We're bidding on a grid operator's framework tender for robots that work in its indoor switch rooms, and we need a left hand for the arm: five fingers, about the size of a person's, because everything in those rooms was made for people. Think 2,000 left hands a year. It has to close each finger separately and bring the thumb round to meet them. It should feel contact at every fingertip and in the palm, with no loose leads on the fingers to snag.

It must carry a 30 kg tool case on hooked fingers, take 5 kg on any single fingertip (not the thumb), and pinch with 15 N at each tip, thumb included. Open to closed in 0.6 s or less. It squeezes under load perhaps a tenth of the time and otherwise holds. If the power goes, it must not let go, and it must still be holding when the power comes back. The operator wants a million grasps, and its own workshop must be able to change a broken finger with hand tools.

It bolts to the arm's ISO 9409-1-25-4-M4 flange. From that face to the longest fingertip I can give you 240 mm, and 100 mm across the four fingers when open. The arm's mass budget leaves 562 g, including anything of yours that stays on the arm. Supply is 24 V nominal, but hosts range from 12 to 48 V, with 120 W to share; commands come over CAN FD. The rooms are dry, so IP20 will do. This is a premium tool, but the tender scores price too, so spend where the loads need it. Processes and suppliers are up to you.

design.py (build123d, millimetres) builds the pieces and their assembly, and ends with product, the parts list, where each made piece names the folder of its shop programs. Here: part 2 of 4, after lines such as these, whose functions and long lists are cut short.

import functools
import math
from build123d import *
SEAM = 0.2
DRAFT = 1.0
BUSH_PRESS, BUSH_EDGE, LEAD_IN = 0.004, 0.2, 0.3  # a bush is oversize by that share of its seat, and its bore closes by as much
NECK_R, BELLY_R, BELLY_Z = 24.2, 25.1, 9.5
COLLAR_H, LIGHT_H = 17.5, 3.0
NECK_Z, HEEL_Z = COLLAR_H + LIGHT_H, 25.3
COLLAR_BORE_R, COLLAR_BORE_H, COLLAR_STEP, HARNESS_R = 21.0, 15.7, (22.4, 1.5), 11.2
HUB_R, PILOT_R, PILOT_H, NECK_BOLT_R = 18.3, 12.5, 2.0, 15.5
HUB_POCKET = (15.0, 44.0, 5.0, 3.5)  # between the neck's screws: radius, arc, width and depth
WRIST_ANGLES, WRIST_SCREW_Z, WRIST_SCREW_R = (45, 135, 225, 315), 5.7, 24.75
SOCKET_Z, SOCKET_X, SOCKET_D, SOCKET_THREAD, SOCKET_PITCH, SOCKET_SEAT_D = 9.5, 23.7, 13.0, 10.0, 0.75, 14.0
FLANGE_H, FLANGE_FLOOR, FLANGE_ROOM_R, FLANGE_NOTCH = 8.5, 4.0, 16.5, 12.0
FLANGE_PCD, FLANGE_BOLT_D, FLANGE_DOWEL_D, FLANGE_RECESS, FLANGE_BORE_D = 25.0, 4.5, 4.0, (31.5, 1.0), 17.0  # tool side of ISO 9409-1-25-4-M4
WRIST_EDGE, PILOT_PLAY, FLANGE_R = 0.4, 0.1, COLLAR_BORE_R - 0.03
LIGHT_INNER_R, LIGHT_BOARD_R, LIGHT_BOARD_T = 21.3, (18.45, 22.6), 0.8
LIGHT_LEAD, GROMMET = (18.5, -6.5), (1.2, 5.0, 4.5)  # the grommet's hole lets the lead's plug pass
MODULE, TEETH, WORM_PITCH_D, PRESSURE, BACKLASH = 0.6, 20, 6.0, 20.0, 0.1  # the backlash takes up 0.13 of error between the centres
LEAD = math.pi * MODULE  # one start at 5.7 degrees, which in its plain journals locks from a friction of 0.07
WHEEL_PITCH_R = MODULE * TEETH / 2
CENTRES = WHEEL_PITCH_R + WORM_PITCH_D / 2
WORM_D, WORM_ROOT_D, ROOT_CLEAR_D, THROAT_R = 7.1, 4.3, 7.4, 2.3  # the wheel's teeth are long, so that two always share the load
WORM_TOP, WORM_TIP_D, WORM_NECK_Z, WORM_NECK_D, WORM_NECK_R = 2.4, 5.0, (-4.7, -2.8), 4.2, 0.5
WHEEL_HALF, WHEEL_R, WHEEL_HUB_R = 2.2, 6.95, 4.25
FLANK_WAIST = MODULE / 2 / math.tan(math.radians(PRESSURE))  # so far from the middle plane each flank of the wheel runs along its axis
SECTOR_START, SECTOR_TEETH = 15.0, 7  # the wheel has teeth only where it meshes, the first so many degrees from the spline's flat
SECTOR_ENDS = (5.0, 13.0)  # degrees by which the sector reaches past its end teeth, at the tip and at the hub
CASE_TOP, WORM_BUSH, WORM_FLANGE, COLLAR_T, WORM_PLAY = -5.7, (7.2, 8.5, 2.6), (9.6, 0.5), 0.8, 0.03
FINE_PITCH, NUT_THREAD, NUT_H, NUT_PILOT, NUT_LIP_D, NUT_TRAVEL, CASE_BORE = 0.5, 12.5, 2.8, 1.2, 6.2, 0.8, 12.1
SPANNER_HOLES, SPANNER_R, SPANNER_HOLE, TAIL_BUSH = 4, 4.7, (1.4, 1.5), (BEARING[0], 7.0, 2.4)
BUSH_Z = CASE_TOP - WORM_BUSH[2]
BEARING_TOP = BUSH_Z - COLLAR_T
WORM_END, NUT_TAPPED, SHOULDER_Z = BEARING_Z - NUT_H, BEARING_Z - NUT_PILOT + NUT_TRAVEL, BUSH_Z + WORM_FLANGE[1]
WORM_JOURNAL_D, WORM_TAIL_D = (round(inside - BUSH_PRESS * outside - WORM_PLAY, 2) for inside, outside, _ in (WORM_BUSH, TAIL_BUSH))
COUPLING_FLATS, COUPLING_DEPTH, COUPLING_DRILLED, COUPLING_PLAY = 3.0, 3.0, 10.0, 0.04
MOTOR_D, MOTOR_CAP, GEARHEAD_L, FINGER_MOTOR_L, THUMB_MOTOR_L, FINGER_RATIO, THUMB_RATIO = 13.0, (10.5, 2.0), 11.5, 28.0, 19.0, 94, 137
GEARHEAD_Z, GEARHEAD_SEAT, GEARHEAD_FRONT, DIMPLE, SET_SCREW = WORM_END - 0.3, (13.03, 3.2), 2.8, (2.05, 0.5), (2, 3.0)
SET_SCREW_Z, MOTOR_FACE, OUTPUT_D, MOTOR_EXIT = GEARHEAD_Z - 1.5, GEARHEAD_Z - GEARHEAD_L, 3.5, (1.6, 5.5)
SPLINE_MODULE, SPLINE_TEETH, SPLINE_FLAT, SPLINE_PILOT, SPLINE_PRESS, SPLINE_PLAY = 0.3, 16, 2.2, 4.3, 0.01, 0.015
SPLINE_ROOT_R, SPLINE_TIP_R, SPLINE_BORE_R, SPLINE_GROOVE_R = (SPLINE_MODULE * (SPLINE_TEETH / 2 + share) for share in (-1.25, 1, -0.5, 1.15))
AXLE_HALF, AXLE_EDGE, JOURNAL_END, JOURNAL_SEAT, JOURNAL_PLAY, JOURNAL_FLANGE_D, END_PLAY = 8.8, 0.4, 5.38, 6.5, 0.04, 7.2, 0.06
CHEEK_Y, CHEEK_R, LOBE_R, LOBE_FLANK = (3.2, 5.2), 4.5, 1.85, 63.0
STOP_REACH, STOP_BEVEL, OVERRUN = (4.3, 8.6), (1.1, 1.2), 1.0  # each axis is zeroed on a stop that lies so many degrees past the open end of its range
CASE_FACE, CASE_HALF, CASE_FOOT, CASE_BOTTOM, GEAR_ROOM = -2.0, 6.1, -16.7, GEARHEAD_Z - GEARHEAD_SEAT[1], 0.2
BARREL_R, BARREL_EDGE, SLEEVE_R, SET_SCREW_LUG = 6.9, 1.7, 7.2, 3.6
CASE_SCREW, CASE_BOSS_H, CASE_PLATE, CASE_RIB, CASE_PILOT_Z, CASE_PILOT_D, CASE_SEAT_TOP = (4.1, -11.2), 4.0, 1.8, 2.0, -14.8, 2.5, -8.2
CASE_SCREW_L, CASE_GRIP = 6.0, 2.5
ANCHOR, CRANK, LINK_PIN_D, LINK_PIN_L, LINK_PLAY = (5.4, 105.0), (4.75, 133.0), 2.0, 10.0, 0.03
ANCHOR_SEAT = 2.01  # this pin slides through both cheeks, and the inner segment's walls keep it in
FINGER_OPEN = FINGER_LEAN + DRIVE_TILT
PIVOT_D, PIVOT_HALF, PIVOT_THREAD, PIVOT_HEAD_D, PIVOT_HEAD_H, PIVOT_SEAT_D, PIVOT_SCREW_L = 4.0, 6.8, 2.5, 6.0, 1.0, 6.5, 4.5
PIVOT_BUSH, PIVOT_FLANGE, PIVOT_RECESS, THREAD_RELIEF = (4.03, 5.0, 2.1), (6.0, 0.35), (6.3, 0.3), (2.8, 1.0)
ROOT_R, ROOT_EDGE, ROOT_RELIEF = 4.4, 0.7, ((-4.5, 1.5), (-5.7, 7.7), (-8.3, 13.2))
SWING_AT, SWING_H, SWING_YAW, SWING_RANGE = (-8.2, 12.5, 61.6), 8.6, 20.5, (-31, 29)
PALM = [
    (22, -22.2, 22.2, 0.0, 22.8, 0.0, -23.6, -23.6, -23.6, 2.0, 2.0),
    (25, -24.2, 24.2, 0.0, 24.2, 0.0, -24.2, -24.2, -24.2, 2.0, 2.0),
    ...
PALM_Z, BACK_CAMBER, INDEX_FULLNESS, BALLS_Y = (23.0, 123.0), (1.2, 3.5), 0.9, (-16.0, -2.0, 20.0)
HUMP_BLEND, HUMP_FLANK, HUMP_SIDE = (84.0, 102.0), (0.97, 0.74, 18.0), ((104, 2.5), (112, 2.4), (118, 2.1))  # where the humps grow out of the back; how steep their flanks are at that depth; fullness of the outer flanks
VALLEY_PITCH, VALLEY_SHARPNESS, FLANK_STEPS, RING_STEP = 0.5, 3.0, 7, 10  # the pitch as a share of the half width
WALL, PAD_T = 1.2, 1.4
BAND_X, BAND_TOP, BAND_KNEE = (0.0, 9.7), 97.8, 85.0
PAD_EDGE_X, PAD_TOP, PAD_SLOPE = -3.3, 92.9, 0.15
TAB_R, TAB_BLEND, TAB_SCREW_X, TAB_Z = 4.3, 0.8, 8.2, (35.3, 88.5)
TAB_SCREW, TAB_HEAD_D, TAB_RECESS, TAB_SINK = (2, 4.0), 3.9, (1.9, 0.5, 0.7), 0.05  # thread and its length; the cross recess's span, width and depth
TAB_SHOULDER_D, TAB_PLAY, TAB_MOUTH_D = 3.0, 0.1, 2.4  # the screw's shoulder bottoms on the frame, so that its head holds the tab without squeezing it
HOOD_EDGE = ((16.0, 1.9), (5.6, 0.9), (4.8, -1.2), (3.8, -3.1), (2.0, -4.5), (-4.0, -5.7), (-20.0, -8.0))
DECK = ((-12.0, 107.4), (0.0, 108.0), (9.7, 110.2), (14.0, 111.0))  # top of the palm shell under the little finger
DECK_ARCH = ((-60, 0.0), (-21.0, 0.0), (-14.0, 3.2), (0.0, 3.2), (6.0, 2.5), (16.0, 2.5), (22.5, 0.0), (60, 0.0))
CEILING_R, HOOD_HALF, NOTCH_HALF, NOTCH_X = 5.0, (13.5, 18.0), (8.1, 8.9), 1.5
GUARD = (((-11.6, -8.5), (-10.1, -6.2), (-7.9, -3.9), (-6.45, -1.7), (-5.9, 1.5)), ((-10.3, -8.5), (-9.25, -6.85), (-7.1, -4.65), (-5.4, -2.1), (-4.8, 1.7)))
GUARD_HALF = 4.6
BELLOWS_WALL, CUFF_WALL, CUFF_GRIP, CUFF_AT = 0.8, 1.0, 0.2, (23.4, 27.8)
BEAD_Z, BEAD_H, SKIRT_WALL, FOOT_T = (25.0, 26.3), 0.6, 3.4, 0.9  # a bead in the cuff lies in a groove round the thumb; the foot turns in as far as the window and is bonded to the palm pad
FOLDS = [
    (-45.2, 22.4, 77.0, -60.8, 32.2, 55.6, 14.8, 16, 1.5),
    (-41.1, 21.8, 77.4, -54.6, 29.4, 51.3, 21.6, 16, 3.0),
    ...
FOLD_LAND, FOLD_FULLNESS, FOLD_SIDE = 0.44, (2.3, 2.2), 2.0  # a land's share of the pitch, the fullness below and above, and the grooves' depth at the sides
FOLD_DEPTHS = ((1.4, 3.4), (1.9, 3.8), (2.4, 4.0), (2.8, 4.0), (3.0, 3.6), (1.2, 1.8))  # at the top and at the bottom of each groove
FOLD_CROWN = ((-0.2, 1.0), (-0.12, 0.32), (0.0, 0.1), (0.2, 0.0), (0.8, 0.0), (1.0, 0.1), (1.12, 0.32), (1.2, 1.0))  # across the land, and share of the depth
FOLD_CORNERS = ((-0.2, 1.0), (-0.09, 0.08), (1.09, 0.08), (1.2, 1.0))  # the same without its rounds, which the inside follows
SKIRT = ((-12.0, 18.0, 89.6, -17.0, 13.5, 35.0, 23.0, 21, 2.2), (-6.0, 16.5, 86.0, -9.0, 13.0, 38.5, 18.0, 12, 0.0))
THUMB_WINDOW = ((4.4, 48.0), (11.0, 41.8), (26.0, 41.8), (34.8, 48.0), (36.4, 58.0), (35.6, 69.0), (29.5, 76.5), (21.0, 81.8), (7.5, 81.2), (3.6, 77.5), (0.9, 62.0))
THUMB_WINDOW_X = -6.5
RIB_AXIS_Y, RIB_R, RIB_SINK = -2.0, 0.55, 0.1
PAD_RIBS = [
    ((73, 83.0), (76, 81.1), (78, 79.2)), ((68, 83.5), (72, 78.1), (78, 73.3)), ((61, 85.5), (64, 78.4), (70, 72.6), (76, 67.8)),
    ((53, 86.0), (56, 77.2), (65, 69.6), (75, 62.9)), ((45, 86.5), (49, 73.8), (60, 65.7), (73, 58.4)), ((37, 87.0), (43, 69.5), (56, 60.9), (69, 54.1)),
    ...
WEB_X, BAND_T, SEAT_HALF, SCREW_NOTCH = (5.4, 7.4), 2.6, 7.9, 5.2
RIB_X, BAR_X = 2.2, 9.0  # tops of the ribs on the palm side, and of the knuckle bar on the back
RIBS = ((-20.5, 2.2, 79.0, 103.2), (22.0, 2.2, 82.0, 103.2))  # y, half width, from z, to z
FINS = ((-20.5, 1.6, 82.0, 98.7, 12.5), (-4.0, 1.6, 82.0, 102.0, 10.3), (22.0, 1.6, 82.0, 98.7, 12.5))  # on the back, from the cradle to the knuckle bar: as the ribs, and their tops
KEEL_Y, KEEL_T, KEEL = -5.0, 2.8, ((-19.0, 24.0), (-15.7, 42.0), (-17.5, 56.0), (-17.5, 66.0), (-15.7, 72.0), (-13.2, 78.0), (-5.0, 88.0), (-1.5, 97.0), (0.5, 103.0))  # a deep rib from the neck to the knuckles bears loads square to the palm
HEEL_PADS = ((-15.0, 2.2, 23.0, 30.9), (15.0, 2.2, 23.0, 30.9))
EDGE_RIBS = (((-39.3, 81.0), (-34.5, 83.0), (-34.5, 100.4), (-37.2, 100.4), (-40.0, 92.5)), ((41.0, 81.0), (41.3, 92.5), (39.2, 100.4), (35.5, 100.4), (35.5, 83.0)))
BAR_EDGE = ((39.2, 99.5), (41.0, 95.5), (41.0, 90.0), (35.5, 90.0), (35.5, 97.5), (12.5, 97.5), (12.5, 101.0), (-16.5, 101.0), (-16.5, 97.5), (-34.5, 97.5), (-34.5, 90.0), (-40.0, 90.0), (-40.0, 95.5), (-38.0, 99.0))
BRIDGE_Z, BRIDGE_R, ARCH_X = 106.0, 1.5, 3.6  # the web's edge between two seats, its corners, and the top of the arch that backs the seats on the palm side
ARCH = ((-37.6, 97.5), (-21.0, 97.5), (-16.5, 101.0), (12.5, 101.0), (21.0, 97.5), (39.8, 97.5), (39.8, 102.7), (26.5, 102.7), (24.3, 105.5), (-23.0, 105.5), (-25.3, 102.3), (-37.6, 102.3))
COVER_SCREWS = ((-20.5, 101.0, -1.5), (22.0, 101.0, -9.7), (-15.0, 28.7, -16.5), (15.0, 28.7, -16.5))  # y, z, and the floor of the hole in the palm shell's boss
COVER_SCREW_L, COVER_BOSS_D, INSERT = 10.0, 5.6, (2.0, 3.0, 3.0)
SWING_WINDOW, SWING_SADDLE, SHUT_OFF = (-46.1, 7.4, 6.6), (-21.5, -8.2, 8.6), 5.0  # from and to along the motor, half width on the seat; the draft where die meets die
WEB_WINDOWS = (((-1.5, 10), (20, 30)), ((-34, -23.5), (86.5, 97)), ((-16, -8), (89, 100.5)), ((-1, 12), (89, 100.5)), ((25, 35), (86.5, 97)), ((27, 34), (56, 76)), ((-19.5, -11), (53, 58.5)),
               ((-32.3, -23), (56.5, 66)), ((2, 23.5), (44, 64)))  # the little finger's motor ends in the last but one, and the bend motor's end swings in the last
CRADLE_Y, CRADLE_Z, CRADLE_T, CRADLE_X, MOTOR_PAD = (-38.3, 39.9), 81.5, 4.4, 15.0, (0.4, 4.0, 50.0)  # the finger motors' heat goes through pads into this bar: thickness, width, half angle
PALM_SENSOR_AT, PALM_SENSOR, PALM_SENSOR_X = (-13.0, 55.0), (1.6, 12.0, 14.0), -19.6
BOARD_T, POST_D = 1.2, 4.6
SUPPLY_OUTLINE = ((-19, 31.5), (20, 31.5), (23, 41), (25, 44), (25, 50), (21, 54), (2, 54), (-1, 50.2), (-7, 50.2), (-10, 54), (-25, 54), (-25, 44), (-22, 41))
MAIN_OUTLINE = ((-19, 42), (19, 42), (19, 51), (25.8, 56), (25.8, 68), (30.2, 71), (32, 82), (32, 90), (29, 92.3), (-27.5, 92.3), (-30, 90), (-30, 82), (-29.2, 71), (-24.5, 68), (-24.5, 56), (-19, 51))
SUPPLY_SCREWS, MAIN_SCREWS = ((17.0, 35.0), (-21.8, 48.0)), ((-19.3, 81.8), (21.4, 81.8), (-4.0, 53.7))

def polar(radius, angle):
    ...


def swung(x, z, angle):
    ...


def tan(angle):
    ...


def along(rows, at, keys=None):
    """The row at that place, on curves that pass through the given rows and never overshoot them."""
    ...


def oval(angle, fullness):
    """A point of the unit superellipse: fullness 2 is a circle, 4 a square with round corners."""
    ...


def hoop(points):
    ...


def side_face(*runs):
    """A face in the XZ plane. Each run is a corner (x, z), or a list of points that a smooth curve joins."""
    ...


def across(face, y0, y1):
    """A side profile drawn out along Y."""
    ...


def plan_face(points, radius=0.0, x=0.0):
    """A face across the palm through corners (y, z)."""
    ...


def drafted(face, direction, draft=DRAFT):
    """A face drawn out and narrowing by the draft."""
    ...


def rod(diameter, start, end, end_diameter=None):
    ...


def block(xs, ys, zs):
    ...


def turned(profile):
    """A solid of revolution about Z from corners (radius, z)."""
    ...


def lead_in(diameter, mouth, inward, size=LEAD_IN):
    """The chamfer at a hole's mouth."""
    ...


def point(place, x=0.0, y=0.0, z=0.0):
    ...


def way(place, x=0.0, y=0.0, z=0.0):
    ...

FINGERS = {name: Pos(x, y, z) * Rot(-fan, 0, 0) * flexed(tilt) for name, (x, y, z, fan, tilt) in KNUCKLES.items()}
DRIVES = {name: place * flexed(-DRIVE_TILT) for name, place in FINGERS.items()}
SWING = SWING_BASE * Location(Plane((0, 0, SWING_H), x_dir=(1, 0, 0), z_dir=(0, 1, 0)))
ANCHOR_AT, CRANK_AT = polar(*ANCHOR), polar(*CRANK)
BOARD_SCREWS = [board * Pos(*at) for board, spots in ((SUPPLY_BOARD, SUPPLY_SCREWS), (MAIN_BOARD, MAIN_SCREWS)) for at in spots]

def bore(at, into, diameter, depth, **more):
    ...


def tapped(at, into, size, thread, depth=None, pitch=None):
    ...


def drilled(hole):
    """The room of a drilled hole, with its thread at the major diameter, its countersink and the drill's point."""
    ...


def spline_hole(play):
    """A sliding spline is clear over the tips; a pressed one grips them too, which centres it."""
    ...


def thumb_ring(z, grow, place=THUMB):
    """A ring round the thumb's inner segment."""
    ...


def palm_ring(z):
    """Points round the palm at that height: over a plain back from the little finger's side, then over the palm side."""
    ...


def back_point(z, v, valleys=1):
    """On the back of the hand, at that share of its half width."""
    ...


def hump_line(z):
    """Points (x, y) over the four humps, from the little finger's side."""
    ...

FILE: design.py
def back_ring(z):
    """The same ring with the valleys of the back, which deepen into the clefts between the humps."""
    (low, high), level = HUMP_BLEND, max(z, HUMP_BLEND[0])
    share, (_, y0, y1, *_) = along([(low - 1, 0), (low, 0), (high, 1), (high + 1, 1)], z)[1], along(PALM, level)
    points = [back_point(z, (2 * y - y0 - y1) / (y1 - y0)) * (1 - share) + Vector(x, y, z) * share for x, y in hump_line(level)]
    return points + palm_ring(z)[180 // RING_STEP + 1:]


def skin(ring_at, heights, depth):
    """A solid through rings at those heights, drawn in by the depth."""
    sections = []
    for z in heights:
        ring, under, over = ring_at(z), ring_at(z - 0.2), ring_at(z + 0.2)
        points = []
        for i, p in enumerate(ring):
            before, after = p - ring[i - 1], ring[(i + 1) % len(ring)] - p
            out = (before.normalized() + after.normalized()).cross(Vector(0, 0, 1)).normalized()
            points.append(p - out * depth * math.hypot(1, (over[i] - under[i]).dot(out) / 0.4))
        sections.append(hoop(points[-2:] + points[:-2]))
    return Solid.make_loft(sections)


@functools.cache
def palm_skin(depth=0.0, top=PALM_Z[1]):
    """The palm as one solid, or what lies that deep under its skin. Deeper skins run further past the ends."""
    low, high = PALM_Z[0] - depth / 4, top + depth / 4
    count = round((high - low) / 3.6)
    return skin(palm_ring, [low + (high - low) * k / count for k in range(count + 1)], depth)


@functools.cache
def back_skin(depth=0.0):
    """The same for the back shell; its rings lie closer toward the knuckles."""
    low, high, count = PALM_Z[0] - depth / 4, PALM_Z[1] + depth / 4, 36
    return skin(back_ring, [low + (high - low) * t * (1.5 - t / 2) for t in (k / count for k in range(count + 1))], depth)


def on_skin(origin, direction):
    """Where a ray from inside leaves the palm, and the skin's normal there."""
    hits = palm_skin().find_intersection_points(Axis(origin, direction))
    return max(hits, key=lambda hit: hit[0].dot(Vector(direction)))


@functools.cache
def tab_screws():
    """The four screws through the back shell's tabs: Z points out of the skin."""
    return [Location(Plane(at, x_dir=normal.cross(Vector(0, 0, 1)), z_dir=normal)) for z in TAB_Z for side in (-1, 1) for at, normal in [on_skin((TAB_SCREW_X, 0, z), (0, side, 0))]]


def heel_line(lift=0.0):
    """The top of the neck falls both ways from the web, for draft."""
    ridge = sum(WEB_X) / 2
    return [(x, HEEL_Z + lift - abs(x - ridge) * tan(0.7)) for x in (-45, ridge, 45)]


def under_heel(lift=0.0):
    return across(side_face(*heel_line(lift), (45, 10), (-45, 10)), -60, 60)


def band_edge(gap=0.0):
    """The seam between frame and palm shell, from the neck up to where it meets the back shell."""
    x0, x1, top = BAND_X[0] - gap, BAND_X[1], BAND_TOP + gap
    return [(x0, 10), [(x0, BAND_KNEE), (x0 + 0.6, BAND_KNEE + 5), (x0 + 3.4, top - 3), (x1, top)]]


def back_outline(x=BAND_X[1] + SEAM, r=TAB_R):
    """What the back shell takes of the skin, seen from the side, with its two tabs blended into the seam."""
    tabs = [[(x, z - r), (BAND_X[1] - r + 0.3, z), (x, z + r)] for z in TAB_Z]
    face = side_face((x, 10), *tabs, (x, 135), (50, 135), (50, 10))
    return face.fillet_2d(TAB_BLEND + TAB_R + SEAM - r, [v for v in face.vertices() if 10 < v.Z < 135])


def hood_cutters():
    """The room of each finger's root above its knuckle. Its sides lean, since the mould steps there from one knuckle to the next."""
    face, (inner, outer), cutters = side_face(*HOOD_EDGE, (HOOD_EDGE[-1][0], 20), (HOOD_EDGE[0][0] + 8, 20), (HOOD_EDGE[0][0] + 8, HOOD_EDGE[0][1] + 0.8)), HOOD_HALF, []
    for name, place in FINGERS.items():
        near, far = -outer if name == "little" else -inner, outer if name == "index" else inner
        sides = drafted(plan_face([(near, -14), (far, -14), (far, 26), (near, 26)], x=HOOD_EDGE[-1][0] - 1), (46, 0, 0), 3 * DRAFT)
        cutters.append((across(face, -20, 20) & sides).moved(place))
    return cutters


@functools.cache
def back_moulding():
    with BuildPart() as shell:
        add(back_skin())
        add(across(back_outline(), -60, 60), mode=Mode.INTERSECT)
        add(back_skin(WALL), mode=Mode.SUBTRACT)
        add(under_heel(SEAM), mode=Mode.SUBTRACT)
        for cutter in hood_cutters():
            add(cutter, mode=Mode.SUBTRACT)
    return shell.part


def tab_holes():
    return [bore(point(place), way(place, z=-1), TAB_SHOULDER_D + TAB_PLAY, 2.0, countersink=TAB_HEAD_D + 2 * TAB_PLAY) for place in tab_screws()]


def make_back_shell():
    with BuildPart() as shell:
        add(back_moulding())
        for hole in tab_holes():
            add(drilled(hole), mode=Mode.SUBTRACT)
    return shell.part


def tab_recess():
    """Corners of the cross in a shell screw's head."""
    span, width = TAB_RECESS[0] / 2, TAB_RECESS[1] / 2
    return [swung(*corner, angle) for angle in range(0, 360, 90) for corner in ((span, -width), (span, width), (width, width))]


def tab_screw_head():
    """Corners (radius, z) from the shoulder's face up to the head's."""
    head, shoulder, top = TAB_HEAD_D / 2, TAB_SHOULDER_D / 2, WALL - TAB_SINK
    return [(shoulder, 0), (shoulder, top - head + shoulder), (head, top), (0, top)]


def make_shell_screw():
    r, length = TAB_SCREW[0] / 2, TAB_SCREW[1]
    with BuildPart() as screw:
        with BuildSketch(Plane.XZ):
            Polygon((0, -length), (r - LEAD_IN, -length), (r, LEAD_IN - length), (r, 0), *tab_screw_head(), align=None)
        revolve(axis=Axis.Z)
        with BuildSketch(Plane.XY.offset(WALL - TAB_SINK)):
            Polygon(*tab_recess(), align=None)
        extrude(amount=-TAB_RECESS[2], mode=Mode.SUBTRACT)
    return screw.part


def over_deck():
    """All that lies over the palm shell's top, which arches with the knuckles."""
    corners = [(-45, DECK[0][1] - 2), *DECK]
    return Solid.make_loft([Wire.make_polygon([*((x, y, z + rise) for x, z in corners), (DECK[-1][0], y, 135), (-45, y, 135)]) for y, rise in DECK_ARCH], ruled=True)


def over_ceiling():
    """The same for that top's underside, whose arch is rounded"""
    (x, z), (x1, z1) = DECK[1:3]
    run, face = Vector(x1 - x, 0, z1 - z), plan_face([*((y, z + rise - WALL) for y, rise in DECK_ARCH), (60, 135), (-60, 135)], x=x)
    return Solid.extrude(face.fillet_2d(CEILING_R, [v for v in face.vertices() if abs(v.Y) < 60]).moved(Pos(run * -3)), run * 7)


def deck_notches():
    """Where the cases and the sensors' leads pass the palm shell's top, behind the guards."""
    (narrow, wide), back, low, high, notches = NOTCH_HALF, GUARD[1], -10.5, 16.0, []
    behind = across(side_face((back[0][0], low - 1), list(back), (back[-1][0], high + 1), (1, high + 1), (1, low - 1)), -wide - 1, wide + 1)
    for place in FINGERS.values():
        end = NOTCH_X - place.position.X
        face = Face(Wire.make_polygon([(end, -narrow, low), (0, -wide, low), (0, wide, low), (end, narrow, low)]))
        notches.append((Solid.extrude(face.fillet_2d(3.5, [v for v in face.vertices() if v.X < -1]), (0, 0, high - low)) & behind).moved(place))
    return notches


def guards():
    (front, back), half = GUARD, GUARD_HALF
    guard = across(side_face(list(front), list(back[::-1])), -half - 1, half + 1) & drafted(plan_face([(-half, -12), (half, -12), (half, 4), (-half, 4)], x=-4), (-10, 0, 0), 1.5 * DRAFT)
    return [guard.moved(place) for place in FINGERS.values()]


def pad_zone(grow=0.0):
    """What the palm pad takes of the skin."""
    top = [(y, PAD_TOP + PAD_SLOPE * y + grow) for y in (55, -55)]
    return Solid.extrude(plan_face([(-55, 10), (55, 10), *top], x=PAD_EDGE_X + grow), (-40, 0, 40 * tan(3 * DRAFT)))


def thumb_window(grow=0.0):
    face = plan_face(THUMB_WINDOW, 3.0, THUMB_WINDOW_X)
    return drafted(Face(face.outer_wire().offset_2d(grow)) if grow else face, (-30, 0, 0), -2 * DRAFT)


def palm_outline():
    return side_face(*band_edge(SEAM), (BAND_X[1], 135), (-45, 135), (-45, 10))


def palm_sensor_bay(grow=0.0, floor=PALM_SENSOR_X):
    (y, z), (_, width, length) = PALM_SENSOR_AT, PALM_SENSOR
    a, b = width / 2 + 0.3 + grow, length / 2 + 0.3 + grow
    return drafted(plan_face([(y - a, z - b), (y + a, z - b), (y + a, z + b), (y - a, z + b)], 0.6 + grow, floor), (-12, 0, 0), -2 * DRAFT)


def palm_lead_slot():
    y, z = PALM_SENSOR_AT
    return block((PALM_SENSOR_X - 0.5, PALM_SENSOR_X + 3), (y - 2.5, y + 2.5), (z - 7, z - 4))


def cover_bosses():
    """Four screws from the back draw these onto the frame, so that shell, sensor, pad and bellows come off as one"""
    return [rod(COVER_BOSS_D, (RIB_X, y, z), (-32, y, z), COVER_BOSS_D + 0.7) for y, z, _ in COVER_SCREWS]


def insert_holes():
    """The seat of an insert, and the draft of the pin that cores the boss below it."""
    r, length = INSERT[1] / 2, INSERT[2]
    return [turned([(0, -1), (r, -1), (r, length), (r - (RIB_X - floor - length) * tan(DRAFT), RIB_X - floor), (0, RIB_X - floor)]).moved(Pos(RIB_X, y, z) * Rot(0, -90, 0)) for y, z, floor in COVER_SCREWS]


def palm_zone():
    """What the palm shell takes of the skin, with the bosses that stand past its rim."""
    return across(palm_outline(), -60, 60).fuse(*cover_bosses())


@functools.cache
def palm_room():
    """The inside of the palm shell: it steps in under the pad."""
    with BuildPart() as room:
        add(palm_skin(WALL))
        add(over_ceiling(), mode=Mode.SUBTRACT)
        fillet([edge for edge in room.faces().sort_by(SortBy.AREA)[-1].edges() if edge.bounding_box().min.Z > PAD_TOP], WALL / 2)
        add(pad_zone(WALL).cut(palm_skin(WALL + PAD_T, 106)), mode=Mode.SUBTRACT)
        for boss in (*cover_bosses(), palm_sensor_bay(WALL, PALM_SENSOR_X + WALL)):
            add(boss, mode=Mode.SUBTRACT)
        add(insert_holes())
    return room.part


@functools.cache
def palm_outside():
    with BuildPart() as outside:
        add(palm_skin())
        add(pad_zone().cut(palm_skin(PAD_T, 106)), mode=Mode.SUBTRACT)
        add(over_deck(), mode=Mode.SUBTRACT)
    return outside.part


def make_palm_shell():
    with BuildPart() as shell:
        add(palm_outside())
        add(palm_zone(), mode=Mode.INTERSECT)
        add(palm_room(), mode=Mode.SUBTRACT)
        for cutter in (under_heel(SEAM), thumb_window(), palm_sensor_bay(), palm_lead_slot(), *deck_notches()):
            add(cutter, mode=Mode.SUBTRACT)
        add(guards())
    return shell.part

@functools.cache
def pad_ribs():
    """Round beads that fan over the ball of the little finger."""
    ribs = []
    for path in PAD_RIBS:
        spots = [on_skin((0, RIB_AXIS_Y, z), (-polar(1, a)[0], -polar(1, a)[1], 0)) for a, z in path]
        rough = Edge.make_spline([at for at, _ in spots])
        spots = [on_skin((0, RIB_AXIS_Y, p.Z), (p.X, p.Y - RIB_AXIS_Y, 0)) for p in (rough @ (k / 8) for k in range(9))]
        spine = Edge.make_spline([at - normal * RIB_SINK for at, normal in spots])
        ribs.append(Solid.sweep(Face(Wire.make_circle(RIB_R, Plane(spine @ 0, x_dir=-spots[0][1] + (spine % 0) * (spine % 0).dot(spots[0][1]), z_dir=spine % 0))), Wire([spine])))
    return ribs


def sensor_plug():
    """The pad's boss that bears on the palm sensor"""
    return palm_sensor_bay(-0.4, PALM_SENSOR_X - PALM_SENSOR[0])


def make_palm_pad():
    with BuildPart() as pad:
        add(palm_skin())
        add(pad_zone(), mode=Mode.INTERSECT)
        add(palm_skin(PAD_T, 106).cut(sensor_plug()), mode=Mode.SUBTRACT)
        add(under_heel(SEAM), mode=Mode.SUBTRACT)
        add(thumb_window(), mode=Mode.SUBTRACT)
        for rib in pad_ribs():
            add(rib)
    return pad.part


def bellows_ring(row, upper=0.0, lower=0.0, sides=0.0):
    """Points round a ring of the bellows, drawn in by so much at its top, its bottom and its sides."""
    top, bottom, (half, turn, sweep) = Vector(row[:3]), Vector(row[3:6]), row[6:]
    up = (top - bottom).normalized()
    top, bottom, root = top - up * upper, bottom + up * lower, Vector(up.Z, 0, -up.X).normalized()
    side = (up.cross(root) * polar(1, turn)[0] + root * polar(1, turn)[1]) * (half - sides)
    ring = [oval(a, FOLD_FULLNESS[polar(1, a)[0] > 0]) for a in range(105, 465, 15)]
    return [(top + bottom) / 2 + (top - bottom) / 2 * u + side * v + root * sweep * v * v for u, v in ring]


def fold_ring(k, across_land, share):
    """Fold 0 is the cuff's rim."""
    depths = (*FOLD_DEPTHS[k - (across_land < 0.5)], FOLD_SIDE)
    return bellows_ring(along(FOLDS, k + (across_land - 0.5) * FOLD_LAND, range(len(FOLDS))), *(depth * share for depth in depths))


def fold_rings(section):
    return [fold_ring(0, 1.0, 0.0), fold_ring(0, 1.2, 1.0), *(fold_ring(k, *spot) for k in range(1, len(FOLD_DEPTHS)) for spot in section)]


def under_wall(before, ring, after, wall, root):
    """The ring that lies a wall's thickness inside the mitre of two flanks. At a groove's root two rings cut the mitre off, so that the wall bends there."""
    rings = [[], []] if root else [[]]
    for i, p in enumerate(ring):
        run = ring[(i + 1) % len(ring)] - ring[i - 1]
        first, last = (run.cross(flank).normalized() for flank in (p - before[i], after[i] - p))
        normals = (first, (first + last).normalized(), last) if root else (first, last)
        for points, a, b in zip(rings, normals, normals[1:]):
            points.append(p + (a + b) * (wall / (1 + a.dot(b))))
    return rings


def bellows_outside():
    """Its rings from the cuff's mouth on: a cuff, five round folds and a skirt that runs into the palm."""
    return [thumb_ring(CUFF_AT[1], CUFF_WALL), *map(hoop, [*fold_rings(FOLD_CROWN), *map(bellows_ring, SKIRT)])]


def wall_rings(share=1.0):
    """From the cuff's rim on, that share of the wall's thickness under the outside"""
    outside = [*fold_rings(FOLD_CORNERS), bellows_ring(SKIRT[0])]
    roots = [True, *[depth == 1 for _, depth in FOLD_CORNERS] * (len(FOLD_DEPTHS) - 1)]
    folds = [ring for *rings, root in zip(outside, outside[1:], outside[2:], roots) for ring in under_wall(*rings, BELLOWS_WALL * share, root)]
    return [hoop(ring) for ring in (*folds, *(bellows_ring(row, *[SKIRT_WALL * share] * 3) for row in SKIRT))]


def cuff_rings():
    """The cuff's bore from its mouth inward, with the bead."""
    (low, high), grip, depth = BEAD_Z, -CUFF_GRIP, BEAD_H
    return [thumb_ring(z, grow) for z, grow in ((CUFF_AT[1], grip), (high + depth / 2, grip), (high, grip - depth), (low, grip - depth), (low - depth / 2, grip), (CUFF_AT[0], grip))]


def foot_layer():
    """Over the palm pad, up to a little short of its window"""
    return palm_skin(-FOOT_T, 106).cut(thumb_window(FOOT_T))


def make_bellows():
    mouth, *bore_rings = cuff_rings()
    with BuildPart() as foot:
        add(Solid.make_loft([mouth, *wall_rings(0.5)[-5:]], ruled=True))
        add(foot_layer(), mode=Mode.INTERSECT)
    with BuildPart() as bellows:
        add(Solid.make_loft([mouth, *bellows_outside(), *wall_rings()[::-1], *bore_rings[::-1], mouth], ruled=True))
        add(foot.part)
        add(palm_skin(), mode=Mode.SUBTRACT)
    return bellows.part


# Palm frame: neck, side bands, web, the seats of the four finger modules and the saddle of the swing module


def band_inside(x, grow=0.0, ends=(18, 106)):
    """The inner outline of the side bands."""
    left, right = [], []
    for z in (ends[0], 26, 31, 40, 50, 58, 69, 80, 89, ends[1]):
        _, y0, y1, mid, back, *_, fullness = along(PALM, min(max(z, 26), 106))
        half = (y1 - y0) / 2 * (1 - (abs(BAND_X[1] - mid) / (back - mid)) ** fullness) ** (1 / fullness) - BAND_T + grow
        left.append(((y0 + y1) / 2 - half, z))
        right.append(((y0 + y1) / 2 + half, z))
    return plan_face(right + left[::-1], x=x)


def swing_box(start, end, half, x, radius=0.0):
    """A face across the palm, under the swing module."""
    _, y, z = SWING.position
    return plan_face([(y + start, z - half), (y + end, z - half), (y + end, z + half), (y + start, z + half)], radius, x)


def swing_pocket():
    """The swing module goes in through it from the back."""
    return drafted(swing_box(*SWING_WINDOW, SWING_AT[0] + CASE_FACE, 1.0), (BAND_X[1] + 0.3 - SWING_AT[0] - CASE_FACE, 0, 0), -SHUT_OFF)


def web_window(ys, zs):
    """Each half of the die forms half its depth."""
    face = plan_face([(ys[0], zs[0]), (ys[1], zs[0]), (ys[1], zs[1]), (ys[0], zs[1])], 2.0, sum(WEB_X) / 2)
    return drafted(face, (2.5, 0, 0), -3 * DRAFT).fuse(drafted(face, (-2, 0, 0), -3 * DRAFT)).cut(under_heel())


def finger_seat(place):
    corners = [point(place, CASE_FACE, y, z) for y, z in ((-SEAT_HALF, CASE_FOOT - 0.6), (SEAT_HALF, CASE_FOOT - 0.6), (SEAT_HALF, CASE_SEAT_TOP), (-SEAT_HALF, CASE_SEAT_TOP))]
    pad = drafted(plan_face([(p.Y, p.Z) for p in corners], 1.5, WEB_X[0] + 0.5), (10, 0, 0), 1.5 * DRAFT)
    return pad.cut(block((CASE_FACE, 9), (-12, 12), (-22, 0)).moved(place))


def screw_notches(place, grow=0.0):
    """Room for the heads of a case's two screws, open toward the finger."""
    notches, half = [], SCREW_NOTCH / 2 + grow
    for screw in case_screws(place):
        corners = [point(screw, along_finger, side * half) for along_finger, side in ((-half, -1), (-half, 1), (8, 1), (8, -1))]
        notch = drafted(plan_face([(p.Y, p.Z) for p in corners], half - 0.4, point(screw).X + 1.5), (-9, 0, 0), -3 * DRAFT)
        notches.append(notch.cut(block((-12, 12), (-9, 9), (-9, -grow)).moved(screw)))
    return notches


def plate_top(place):
    return point(place, CASE_FACE, 0, CASE_SEAT_TOP + 0.3)


def knuckle_plate():
    """The web's upper part, which follows the arch of the knuckles."""
    top = [(at.Y + side * (SEAT_HALF + flare), at.Z - drop) for at in map(plate_top, DRIVES.values()) for side, flare, drop in ((-1, 0.4, 6), (-1, 0.1, 0), (1, 0.1, 0), (1, 0.4, 6))]
    top[1:-1] = [(y, max(z, BRIDGE_Z)) for y, z in top[1:-1]]
    (left, _), (right, _) = top[0], top[-1]
    face = plan_face([(left + 1.0, 90), (left + 0.3, 99), *top, (right - 0.3, 99), (right - 1.0, 90)], x=WEB_X[0])
    return Solid.extrude(face.fillet_2d(BRIDGE_R, face.vertices().filter_by_position(Axis.Z, BRIDGE_Z - 1, BRIDGE_Z + 1)), (WEB_X[1] - WEB_X[0], 0, 0))


def stiffeners():
    """Ribs and an arch on the palm side, and fins and a bar on the back, carry the fingers' load past the windows into the side bands"""
    strip = lambda y, half, low, high: [(y - half, low), (y + half, low), (y + half, high), (y - half, high)]
    top = [(at.Y + side * (SEAT_HALF - 0.7), at.Z - 6.8) for at in map(plate_top, DRIVES.values()) for side in (-1, 1)]
    palm_side = [drafted(plan_face(outline, 1.0, WEB_X[0]), (RIB_X - WEB_X[0], 0, 0), 3 * DRAFT) for outline in (*(strip(*rib) for rib in RIBS + HEEL_PADS), *EDGE_RIBS)]
    fins = [drafted(plan_face(strip(*fin), 0.8, WEB_X[1]), (x - WEB_X[1], 0, 0), 3 * DRAFT) for *fin, x in FINS]
    arch = drafted(plan_face(ARCH, 1.0, WEB_X[0]), (ARCH_X - WEB_X[0], 0, 0), 3 * DRAFT)
    return [*palm_side, arch, *fins] + [drafted(plan_face(outline, 0.5, WEB_X[1]), (BAR_X - WEB_X[1], 0, 0), 3 * DRAFT) for outline in ([*top, *BAR_EDGE], *(strip(*pad) for pad in HEEL_PADS))]


def keel():
    (_, low), *_, (_, high) = KEEL
    side = across(side_face((WEB_X[0], low), *KEEL, (WEB_X[0], high + 1.5)), KEEL_Y - KEEL_T, KEEL_Y + KEEL_T)
    return side & drafted(plan_face([(KEEL_Y + u * KEEL_T / 2, z) for u, z in ((-1, 15), (1, 15), (1, 110), (-1, 110))], x=WEB_X[0]), (-26, 0, 0))


def motor_pad_place(place):
    """On a finger motor's axis, over the cradle."""
    axis = place * Pos(CENTRES, 0, 0)
    return axis * Pos(0, 0, (CRADLE_Z - point(axis, -MOTOR_D / 2).Z) / way(axis, z=1).Z)


def cradle():
    (left, right), half = CRADLE_Y, CRADLE_T / 2
    bar = drafted(plan_face([(left, CRADLE_Z - half), (right, CRADLE_Z - half), (right, CRADLE_Z + half), (left, CRADLE_Z + half)], 1.0, CRADLE_X), (WEB_X[1] - CRADLE_X, 0, 0), -1.5 * DRAFT)
    return bar.cut(*(rod(MOTOR_D + 2 * MOTOR_PAD[0], point(at, z=-6), point(at, z=6)) for at in map(motor_pad_place, DRIVES.values())))


def board_post(place):
    top, foot = point(place) + (1, 0, 0), Vector(WEB_X[1] - 0.5, point(place).Y, point(place).Z)
    return rod(POST_D, top, foot, POST_D + 2 * (top - foot).length * tan(DRAFT)).cut(block((-5, 5), (-5, 5), (0, 5)).moved(place))


def case_screws(place, grip=CASE_GRIP):
    """The two screws that hold a case on its seat: Z points away from the case."""
    return [place * Location(Plane((CASE_FACE - grip, side * CASE_SCREW[0], CASE_SCREW[1]), x_dir=(0, 0, 1), z_dir=(-1, 0, 0))) for side in (-1, 1)]


def seat_holes(place, grip=CASE_GRIP):
    screws = [bore(point(at), way(at, z=-1), 2.7, grip + 0.5) for at in case_screws(place, grip)]
    return screws + [bore(point(place, CASE_FACE, 0, CASE_PILOT_Z), way(place, -1), CASE_PILOT_D, 1.3)]


def frame_holes():
    holes = [hole for place in (*DRIVES.values(), SWING) for hole in seat_holes(place)]
    holes += [tapped((*polar(NECK_BOLT_R, a), NECK_Z), (0, 0, 1), 3, 6.0, 6.8) for a in WRIST_ANGLES]
    holes += [bore((BAR_X, y, z), (-1, 0, 0), 2.2, BAR_X - RIB_X + 0.5) for y, z, _ in COVER_SCREWS]
    holes += [tapped(point(place), way(place, z=-1), 2, 5.0, 5.8) for place in BOARD_SCREWS]
    holes += [{**tapped(point(place, z=-WALL), way(place, z=-1), TAB_SCREW[0], 5.9, 6.7), "countersink": TAB_MOUTH_D} for place in tab_screws()]
    return holes + [bore((*LIGHT_LEAD, NECK_Z), (0, 0, 1), GROMMET[1], 5.0)]


def tab_bosses():
    bosses = []
    for place in tab_screws():
        tip, mouth = point(place, z=-WALL - 5.0), point(place, z=1)
        run = Vector(0, mouth.Y - tip.Y, mouth.Z - tip.Z).normalized().cross(Vector(1, 0, 0)) * 2.6
        bosses.append(drafted(plan_face([(p.Y, p.Z) for p in (tip - run, mouth - run, mouth + run, tip + run)], 1.0, WEB_X[0] - 0.6), (6.0, 0, 0)) & palm_skin(WALL + 0.15))
    return bosses


def neck_bore():
    return rod(2 * PILOT_R, (0, 0, NECK_Z - 1), (0, 0, HEEL_Z + 0.5), 2 * PILOT_R - 0.2)


@functools.cache
def frame_casting():
    with BuildPart() as frame:
        add(palm_skin())
        add(across(side_face(*band_edge(), (BAND_X[1], 10)), -60, 60), mode=Mode.INTERSECT)
        add(across(back_outline(BAND_X[1], TAB_R + SEAM), -60, 60).cut(palm_skin(WALL)), mode=Mode.SUBTRACT)
        add(drafted(band_inside(WEB_X[0]), (-7, 0, 0), -3 * DRAFT), mode=Mode.SUBTRACT)
        add(drafted(band_inside(WEB_X[1]), (4, 0, 0), -3 * DRAFT), mode=Mode.SUBTRACT)
        add(under_heel(), mode=Mode.SUBTRACT)
        add(rod(2 * NECK_R, (0, 0, NECK_Z), (0, 0, HEEL_Z + 1)) & under_heel())
        add(knuckle_plate())
        for stiffener in (*stiffeners(), keel(), cradle(), *map(board_post, BOARD_SCREWS)):
            add(stiffener)
        for place in DRIVES.values():
            add(finger_seat(place))
            add(block((CASE_FACE, 9), (-CASE_HALF - 1, CASE_HALF + 1), (-22, 0)).moved(place), mode=Mode.SUBTRACT)
            add(screw_notches(place), mode=Mode.SUBTRACT)
        for window in WEB_WINDOWS:
            add(web_window(*window), mode=Mode.SUBTRACT)
        saddle_x = SWING_AT[0] + CASE_FACE - CASE_GRIP
        add(drafted(swing_box(*SWING_SADDLE, saddle_x, 1.0), (sum(WEB_X) / 2 - saddle_x, 0, 0), -3 * DRAFT))
        add(swing_pocket(), mode=Mode.SUBTRACT)
        for boss in tab_bosses():
            add(boss)
        add(neck_bore(), mode=Mode.SUBTRACT)
    return frame.part


def make_frame():
    with BuildPart() as frame:
        add(frame_casting())
        for hole in frame_holes():
            add(drilled(hole), mode=Mode.SUBTRACT)
    return frame.part


# Wrist


def wrist_screws():
    return [Location(Plane((*polar(WRIST_SCREW_R, a), WRIST_SCREW_Z), z_dir=(*polar(1, a), 0))) for a in WRIST_ANGLES]


def collar_holes():
    radial = [bore(point(place, z=0.3), way(place, z=-1), 3.2, 5.0, countersink=6.2) for place in wrist_screws()]
    return radial + [bore((*polar(NECK_BOLT_R, a), NECK_Z), (0, 0, -1), 3.2, NECK_Z - COLLAR_BORE_H + 0.3) for a in WRIST_ANGLES]


def pocket_arc(screw_angle):
    """Start, middle and end of the hub's pocket that follows a screw."""
    radius, arc, *_ = HUB_POCKET
    return [polar(radius, screw_angle + 180 / len(WRIST_ANGLES) + share * arc / 2) for share in (-1, 0, 1)]


def make_collar():
    edge, pilot, top, (mouth, step) = WRIST_EDGE, PILOT_R - PILOT_PLAY, NECK_Z + PILOT_H, COLLAR_STEP
    with BuildPart() as collar:
        with BuildSketch(Plane.XZ):
            with BuildLine():
                Polyline((NECK_R, COLLAR_H), (HUB_R, COLLAR_H), (HUB_R, NECK_Z), (pilot, NECK_Z), (pilot, top - edge), (pilot - edge, top), (HARNESS_R + edge, top), (HARNESS_R, top - edge), (HARNESS_R, COLLAR_BORE_H),
                         (COLLAR_BORE_R, COLLAR_BORE_H), (COLLAR_BORE_R, step + edge), (COLLAR_BORE_R + edge, step), (mouth, step), (mouth, 0), (NECK_R - edge, 0), (NECK_R, edge))
                ThreePointArc((NECK_R, edge), (BELLY_R, BELLY_Z), (NECK_R, COLLAR_H))
            make_face()
        revolve(axis=Axis.Z)
        with BuildSketch(Plane.XY.offset(NECK_Z)):
            for angle in WRIST_ANGLES:
                SlotArc(Edge.make_three_point_arc(*pocket_arc(angle)), HUB_POCKET[2])
        extrude(amount=-HUB_POCKET[3], mode=Mode.SUBTRACT)
        add(rod(SOCKET_SEAT_D, (SOCKET_X, 0, SOCKET_Z), (SOCKET_X + 3, 0, SOCKET_Z)), mode=Mode.SUBTRACT)
        add(rod(SOCKET_THREAD, (COLLAR_BORE_R - 3, 0, SOCKET_Z), (SOCKET_X + 1, 0, SOCKET_Z)), mode=Mode.SUBTRACT)
        for hole in collar_holes():
            add(drilled(hole), mode=Mode.SUBTRACT)
    return collar.part


def flange_holes():
    radial = [tapped((*polar(FLANGE_R, a), WRIST_SCREW_Z), (*polar(-1, a), 0), 3, 5.8, 6.6) for a in WRIST_ANGLES]
    floor = lambda angle, diameter, **more: bore((*polar(FLANGE_PCD / 2, angle), FLANGE_RECESS[1]), (0, 0, 1), diameter, FLANGE_FLOOR, **more)
    return [*radial, *(floor(a, FLANGE_BOLT_D) for a in WRIST_ANGLES), floor(180, FLANGE_DOWEL_D - 0.2, ream=FLANGE_DOWEL_D, countersink=FLANGE_DOWEL_D + 2 * LEAD_IN)]


def make_flange():
    """Is bolted to the arm with four M4 and a dowel; the collar goes over it and stops on its rim"""
    r, edge, rim, step, recess, depth = FLANGE_R, WRIST_EDGE, COLLAR_STEP[0] - PILOT_PLAY, COLLAR_STEP[1], FLANGE_RECESS[0] / 2, FLANGE_RECESS[1]
    with BuildPart() as flange:
        with BuildSketch(Plane.XZ):
            Polygon((recess + LEAD_IN, 0), (rim, 0), (rim, step), (r, step), (r, FLANGE_H - edge), (r - edge, FLANGE_H), (FLANGE_ROOM_R, FLANGE_H), (FLANGE_ROOM_R, FLANGE_FLOOR), (FLANGE_BORE_D / 2, FLANGE_FLOOR),
                    (FLANGE_BORE_D / 2, depth), (recess, depth), (recess, LEAD_IN), align=None)
        revolve(axis=Axis.Z)
        with BuildSketch(Plane.XY.offset(FLANGE_FLOOR)):
            with Locations((r, 0)):
                Rectangle(2 * FLANGE_NOTCH, FLANGE_NOTCH)
        extrude(amount=FLANGE_H, mode=Mode.SUBTRACT)
        for hole in flange_holes():
            add(drilled(hole), mode=Mode.SUBTRACT)
    return flange.part


def make_light_ring():
    rebate = LIGHT_BOARD_R[1] + 0.1
    with BuildPart() as ring:
        with BuildSketch(Plane.XZ):
            Polygon((rebate, 0), (NECK_R, 0), (NECK_R, LIGHT_H), (LIGHT_INNER_R, LIGHT_H), (LIGHT_INNER_R, LIGHT_BOARD_T), (rebate, LIGHT_BOARD_T), align=None)
        revolve(axis=Axis.Z)
    return ring.part


def make_light_board():
    with BuildPart() as board:
        with BuildSketch():
            Circle(LIGHT_BOARD_R[1])
            Circle(LIGHT_BOARD_R[0], mode=Mode.SUBTRACT)
        extrude(amount=LIGHT_BOARD_T)
    return board.part


def bare_board(outline, screws):
    with BuildPart() as board:
        with BuildSketch():
            Polygon(*outline, align=None)
            with Locations(*screws):
                Circle(1.1, mode=Mode.SUBTRACT)
        extrude(amount=BOARD_T)
    return board.part


def make_main_board():
    return bare_board(MAIN_OUTLINE, MAIN_SCREWS)


def make_supply_board():
    return bare_board(SUPPLY_OUTLINE, SUPPLY_SCREWS)


# Worm module


def set_screw_place():
    """At the head of the gearhead's set screw: Z points out of the case."""
    return Location(Plane((CENTRES - MOTOR_D / 2 + DIMPLE[1] - SET_SCREW[1], 0, SET_SCREW_Z), x_dir=(0, 0, 1), z_dir=(-1, 0, 0)))


def case_holes():
    """The seats of the worm's bush and of the journals, which give the centre distance, and the holes of the link's pin and of the screws."""
    reamed = lambda at, into, size, depth: bore(at, into, round(size - 0.2, 1), depth, ream=size)
    through = lambda at, size: reamed((at[0], CHEEK_Y[1], at[1]), (0, -1, 0), size, 2 * CHEEK_Y[1] + 1)
    screws = [tapped((CASE_FACE, side * CASE_SCREW[0], CASE_SCREW[1]), (1, 0, 0), 2.5, 4.3, 5.0) for side in (-1, 1)]
    return [reamed((CENTRES, 0, SHOULDER_Z), (0, 0, 1), WORM_BUSH[1], CASE_TOP - SHOULDER_Z + 0.8), through((0, 0), JOURNAL_SEAT), through(ANCHOR_AT, ANCHOR_SEAT),
            *screws, tapped((CASE_FACE + CASE_PLATE, 0, SET_SCREW_Z), (1, 0, 0), SET_SCREW[0], 3.8)]


def case_bores(stock=0.0):
    """The worm's bore from below: the gearhead's seat, the ring nut's thread, the bearing's room and the bush's seat."""
    steps = [(GEARHEAD_SEAT[0], GEARHEAD_Z), *([] if stock else [(NUT_THREAD, NUT_TAPPED)]), (CASE_BORE, SHOULDER_Z), (WORM_BUSH[1], CASE_TOP)]
    starts = [CASE_BOTTOM - 1, *(end for _, end in steps)]
    return turned([(0, starts[0]), *((diameter / 2 - stock, z) for (diameter, end), start in zip(steps, starts) for z in (start, end)), (0, CASE_TOP)]).moved(Pos(CENTRES, 0, 0))


def case_cheek(side):
    """A plate from the foot up round the axle, with the lobe of the link's pin and the arm that stops the finger."""
    (inner, outer), foot = CHEEK_Y, CASE_SCREW[1] + CASE_BOSS_H / 2
    lobe_flanks = [Vector(ANCHOR_AT) + Vector(polar(LOBE_R, ANCHOR[1] + turn * LOBE_FLANK)) for turn in (-1, 1)]
    stop_foot, stop_tip = (swung(x, ROOT_EDGE, FINGER_OPEN - OVERRUN) for x in STOP_REACH)
    with BuildPart() as cheek:
        with BuildSketch(Plane.XZ.offset(-outer if side > 0 else inner)):
            Circle(CHEEK_R)
            with Locations(ANCHOR_AT):
                Circle(LOBE_R)
            Polygon((CASE_FACE, foot), (stop_tip[0], foot), stop_tip, stop_foot, *lobe_flanks, polar(CHEEK_R, ANCHOR[1] + LOBE_FLANK), (CASE_FACE, 0), align=None)
        extrude(amount=outer - inner)
        with BuildSketch(Plane.XY.offset(CASE_TOP)):
            corners = [(stop_tip[0] - STOP_BEVEL[0], side * outer), (stop_tip[0], side * (outer - STOP_BEVEL[1])), (stop_tip[0], side * outer)]
            Polygon(*corners[::side], align=None)
            with Locations((CENTRES, 0)):
                Circle(WORM_D / 2 + GEAR_ROOM)
        extrude(amount=stop_tip[1] - CASE_TOP, mode=Mode.SUBTRACT)
    return cheek.part


def case_pocket():
    """Between the two screws' bosses."""
    half, low = CASE_SCREW[0] - CASE_BOSS_H / 2, CASE_SCREW[1] - CASE_BOSS_H / 2
    return block((CASE_FACE + CASE_PLATE, CENTRES - BARREL_R - 0.05), (-half, half), (low, low + CASE_BOSS_H))


def case_blank(stock=0.0):
    (inner, outer), boss, sleeve = CHEEK_Y, CASE_SCREW[1] - CASE_BOSS_H / 2, GEARHEAD_Z + 0.5
    barrel = [(0, CASE_BOTTOM), (SLEEVE_R, CASE_BOTTOM), (SLEEVE_R, sleeve), (BARREL_R, sleeve + 1), (BARREL_R, CASE_TOP - BARREL_EDGE), (BARREL_R - BARREL_EDGE, CASE_TOP), (0, CASE_TOP)]
    with BuildPart() as case:
        add(turned(barrel).rotate(Axis.Z, 180).moved(Pos(CENTRES, 0, 0)))
        add(rod(2 * (WHEEL_R + GEAR_ROOM), (0, -inner, 0), (0, inner, 0)), mode=Mode.SUBTRACT)
        add(block((CASE_FACE, CENTRES), (-CASE_HALF, CASE_HALF), (boss, boss + CASE_BOSS_H)))
        add(case_pocket(), mode=Mode.SUBTRACT)
        add(Solid.extrude(plan_face([(-CASE_HALF, boss), (-CASE_SCREW[0], CASE_FOOT), (CASE_SCREW[0], CASE_FOOT), (CASE_HALF, boss)], x=CASE_FACE), (CASE_PLATE, 0, 0)))
        add(block((CASE_FACE, CENTRES), (-CASE_RIB / 2, CASE_RIB / 2), (CASE_FOOT, boss)))
        add(block((CASE_FACE + CASE_PLATE, CENTRES), (-SET_SCREW_LUG / 2, SET_SCREW_LUG / 2), (CASE_BOTTOM, CASE_BOTTOM + SET_SCREW_LUG)))
        add([case_cheek(side) for side in (1, -1)])
        add(turned([(0, 0), (CASE_PILOT_D / 2 - 0.03, 0), (CASE_PILOT_D / 2 - 0.03, 0.7), (CASE_PILOT_D / 2 - 0.33, 1.0), (0, 1.0)]).moved(Location(Plane((CASE_FACE, 0, CASE_PILOT_Z), z_dir=(-1, 0, 0)))))
        add(case_bores(stock), mode=Mode.SUBTRACT)
        add(rod(JOURNAL_SEAT - 2 * stock, (0, -outer, 0), (0, outer, 0)), mode=Mode.SUBTRACT)
    return case.part


def make_case():
    with BuildPart() as case:
        add(case_blank())
        for hole in case_holes():
            add(drilled(hole), mode=Mode.SUBTRACT)
    return case.part


def worm_groove():
    """Half widths of the worm's groove at its root and at its crest."""
    at = lambda diameter: (LEAD / 2 + BACKLASH) / 2 + (diameter - WORM_PITCH_D) / 2 * tan(PRESSURE)
    return at(WORM_ROOT_D), at(WORM_D + 0.2)


def coupling_hole():
    return bore((0, 0, WORM_END), (0, 0, 1), COUPLING_FLATS, COUPLING_DRILLED, countersink=COUPLING_FLATS + 3 * LEAD_IN)

def make_worm():
    """Its thread passes through the bush; the gearhead's hexagon drives it from inside its hollow tail."""
    (root, crest), (low, high), start, thrust_face = worm_groove(), WORM_NECK_Z, -2 * LEAD, BUSH_Z - WORM_PLAY
    r, neck, journal, collar, tail = (diameter / 2 for diameter in (WORM_D, WORM_NECK_D, WORM_JOURNAL_D, WORM_FLANGE[0], WORM_TAIL_D))
    groove = side_face((WORM_ROOT_D / 2, start - root), (r + 0.1, start - crest), (r + 0.1, start + crest), (WORM_ROOT_D / 2, start + root))
    turn = Solid.sweep(groove, Wire([Edge.make_helix(LEAD, LEAD, WORM_PITCH_D / 2, center=(0, 0, start))]), is_frenet=True).rotate(Axis.Z, 180)
    with BuildPart() as worm:
        with BuildSketch(Plane.XZ.rotated((0, 0, 40))) as profile:
            Polygon((0, WORM_END), (tail - LEAD_IN, WORM_END), (tail, WORM_END + LEAD_IN), (tail, BEARING_TOP), (collar, BEARING_TOP), (collar, thrust_face), (journal, thrust_face), (journal, low),
                    (neck, low), (neck, high), (r, high), (r, WORM_TOP - r + WORM_TIP_D / 2), (WORM_TIP_D / 2, WORM_TOP), (0, WORM_TOP), align=None)
            fillet(profile.vertices().filter_by_position(Axis.X, neck - 0.01, neck + 0.01), WORM_NECK_R)
        revolve(axis=Axis.Z)
        for k in range(4):
            add(turn.moved(Pos(0, 0, k * LEAD)), mode=Mode.SUBTRACT)
        with BuildSketch(Plane.XY.offset(WORM_END)):
            RegularPolygon(COUPLING_FLATS / 2 + 0.01, 6, major_radius=False)
        extrude(amount=COUPLING_DEPTH, mode=Mode.SUBTRACT)
        add(drilled(coupling_hole()), mode=Mode.SUBTRACT)
    return worm.part


def spanner_holes():
    return [bore((*polar(SPANNER_R, k * 360 / SPANNER_HOLES), 0), (0, 0, 1), *SPANNER_HOLE) for k in range(SPANNER_HOLES)]


def make_ring_nut():
    """Its plain rim centres it in the case; the tail bush stops on its lip."""
    (_, seat, length), crest, pilot, edge = TAIL_BUSH, NUT_THREAD / 2, (CASE_BORE - WORM_PLAY) / 2, BUSH_EDGE
    with BuildPart() as nut:
        with BuildSketch(Plane.XZ):
            Polygon((NUT_LIP_D / 2, 0), (crest, 0), (crest, NUT_H - NUT_PILOT - crest + pilot), (pilot, NUT_H - NUT_PILOT), (pilot, NUT_H - edge), (pilot - edge, NUT_H),
                    (seat / 2, NUT_H), (seat / 2, NUT_H - length), (NUT_LIP_D / 2, NUT_H - length), align=None)
        revolve(axis=Axis.Z)
        add([drilled(hole) for hole in spanner_holes()], mode=Mode.SUBTRACT)
    return nut.part


def tooth_gap(z):
    """The gap that the worm's thread sweeps in the wheel, so far from its middle plane, with a round root. Below its waist each flank runs on straight."""
    reach = lambda diameter, level: CENTRES - math.sqrt(diameter**2 / 4 - level**2)

    def flank(side):
        level = max(z, side * FLANK_WAIST)
        thread_at = lambda x: LEAD / 2 + MODULE / 2 * math.atan2(level, CENTRES - x) + side * (LEAD / 4 - (math.hypot(CENTRES - x, level) - WORM_PITCH_D / 2) * tan(PRESSURE))

        def wheel_at(x):
            """A point of the thread touches when its normal passes through the pitch point."""
            touch = (WHEEL_PITCH_R - x) * 0.02 / (thread_at(x + 0.01) - thread_at(x - 0.01))
            return swung(x, touch, math.degrees((thread_at(x) - touch) / WHEEL_PITCH_R))

        low, high = reach(WORM_D, level), WHEEL_R - 0.1
        return [Vector(*wheel_at(low + (high - low) * k / 4), z) for k in range(5)]

    near, far = flank(-1), flank(1)
    middle = near[0] + far[0]
    root = Vector(*polar(reach(ROOT_CLEAR_D, max(z, 0)), math.degrees(math.atan2(middle.Y, middle.X))), z)
    return Wire([Edge.make_spline(near), Edge.make_line(near[-1], far[-1]), Edge.make_spline(far[::-1]), Edge.make_three_point_arc(far[0], root, near[0])])


def wheel_blank(stock=0.0):
    """A sector that is throated toward one face and straight toward the other, so that it leaves its mould. It touches the worm along lines, 3 long on the flanks that gripping loads."""
    hole, half, throat, step, (tip, foot) = SPLINE_PILOT / 2, WHEEL_HALF + stock, THROAT_R, 360 / TEETH, SECTOR_ENDS
    first, last = SECTOR_START, SECTOR_START + (SECTOR_TEETH - 1) * step
    sections = [tooth_gap(z) for z in (*(FLANK_WAIST * k for k in (-1, 0, 1, 2)), WHEEL_HALF + 0.05)]
    gap = Solid.make_loft(sections).fuse(Solid.extrude(Face(sections[0]), (0, 0, -WHEEL_HALF)))
    with BuildPart() as wheel:
        with BuildSketch(Plane.XZ.rotated((0, 0, 180))):
            with Locations(((hole + WHEEL_R) / 2, 0)):
                Rectangle(WHEEL_R - hole, 2 * half)
            with Locations((CENTRES, -half)):
                SlotOverall(2 * (half + throat), 2 * throat, rotation=90, mode=Mode.SUBTRACT)
        revolve(axis=Axis.Z)
        with BuildSketch():
            Circle(WHEEL_HUB_R)
            Polygon(polar(WHEEL_HUB_R, first - foot), polar(WHEEL_R + 0.1, first - tip), *(polar(2 * WHEEL_R, a) for a in (first, (first + last) / 2, last)), polar(WHEEL_R + 0.1, last + tip), polar(WHEEL_HUB_R, last + foot), align=None)
        extrude(amount=half, both=True, mode=Mode.INTERSECT)
        for k in range(-1, SECTOR_TEETH):
            add(gap.rotate(Axis.Z, first + k * step), mode=Mode.SUBTRACT)
        add([lead_in(2 * hole, (0, 0, side * half), (0, 0, -side), SPLINE_BORE_R - hole + LEAD_IN + stock) for side in (1, -1)], mode=Mode.SUBTRACT)
    return wheel.part


def make_wheel():
    with BuildPart() as wheel:
        add(wheel_blank())
        extrude(spline_hole(SPLINE_PLAY), amount=WHEEL_HALF, both=True, mode=Mode.SUBTRACT)
    return wheel.part


def bush_outline(inside, outside, length, flange=None, thickness=None):
    """Corners (radius, z) of a bush's outside from its foot up, oversize for its seat."""
    seat = outside * (1 + BUSH_PRESS) / 2
    foot = [(flange / 2, 0), (flange / 2, thickness), (seat, thickness)] if flange else [(seat, 0)]
    return [*foot, (seat, length - BUSH_EDGE), (seat - BUSH_EDGE / 2, length)]


def bush(inside, outside, length, *flange):
    """Stands on its flange, if it has one, with the lead-ins at its upper end."""
    with BuildPart() as part:
        with BuildSketch(Plane.XZ):
            Polygon((inside / 2, 0), *bush_outline(inside, outside, length, *flange), ((inside + BUSH_EDGE) / 2, length), (inside / 2, length - BUSH_EDGE), align=None)
        revolve(axis=Axis.Z)
    return part.part


def make_tail_bush():
    return bush(*TAIL_BUSH)


def make_worm_bush():
    """Its flange takes the thrust of opening."""
    return bush(*WORM_BUSH, *WORM_FLANGE)


def journal_sizes():
    """Outside, length, and the flange's diameter and thickness."""
    return JOURNAL_SEAT - JOURNAL_PLAY, JOURNAL_END - WHEEL_HALF, JOURNAL_FLANGE_D, CHEEK_Y[0] - WHEEL_HALF - END_PLAY / 2


def make_journal():
    """Turns with the axle and fills the room from wheel to fork. Its flange lies inside the case's cheek, and takes the side thrust."""
    outside, length, flange, thickness = journal_sizes()
    with BuildPart() as journal:
        with BuildSketch(Plane.XZ):
            Polygon((0, 0), (flange / 2, 0), (flange / 2, thickness), (outside / 2, thickness), (outside / 2, length - BUSH_EDGE / 2), ((outside - BUSH_EDGE) / 2, length), (0, length), align=None)
        revolve(axis=Axis.Z)
        add(lead_in(2 * SPLINE_BORE_R, (0, 0, length), (0, 0, -1)), mode=Mode.SUBTRACT)
        extrude(spline_hole(SPLINE_PLAY), amount=length, mode=Mode.SUBTRACT)
    return journal.part


def make_pivot_bush():
    return bush(*PIVOT_BUSH, *PIVOT_FLANGE)


def axle_holes():
    return [tapped((0, 0, side * AXLE_HALF), (0, 0, -side), PIVOT_THREAD, 5.4, AXLE_HALF + 0.2) for side in (1, -1)]


def thread_reliefs(half):
    """Room at both ends for the plain part of a pivot screw."""
    diameter, depth = THREAD_RELIEF
    return [drilled(bore((0, 0, side * half), (0, 0, -side), diameter, depth)) for side in (1, -1)]
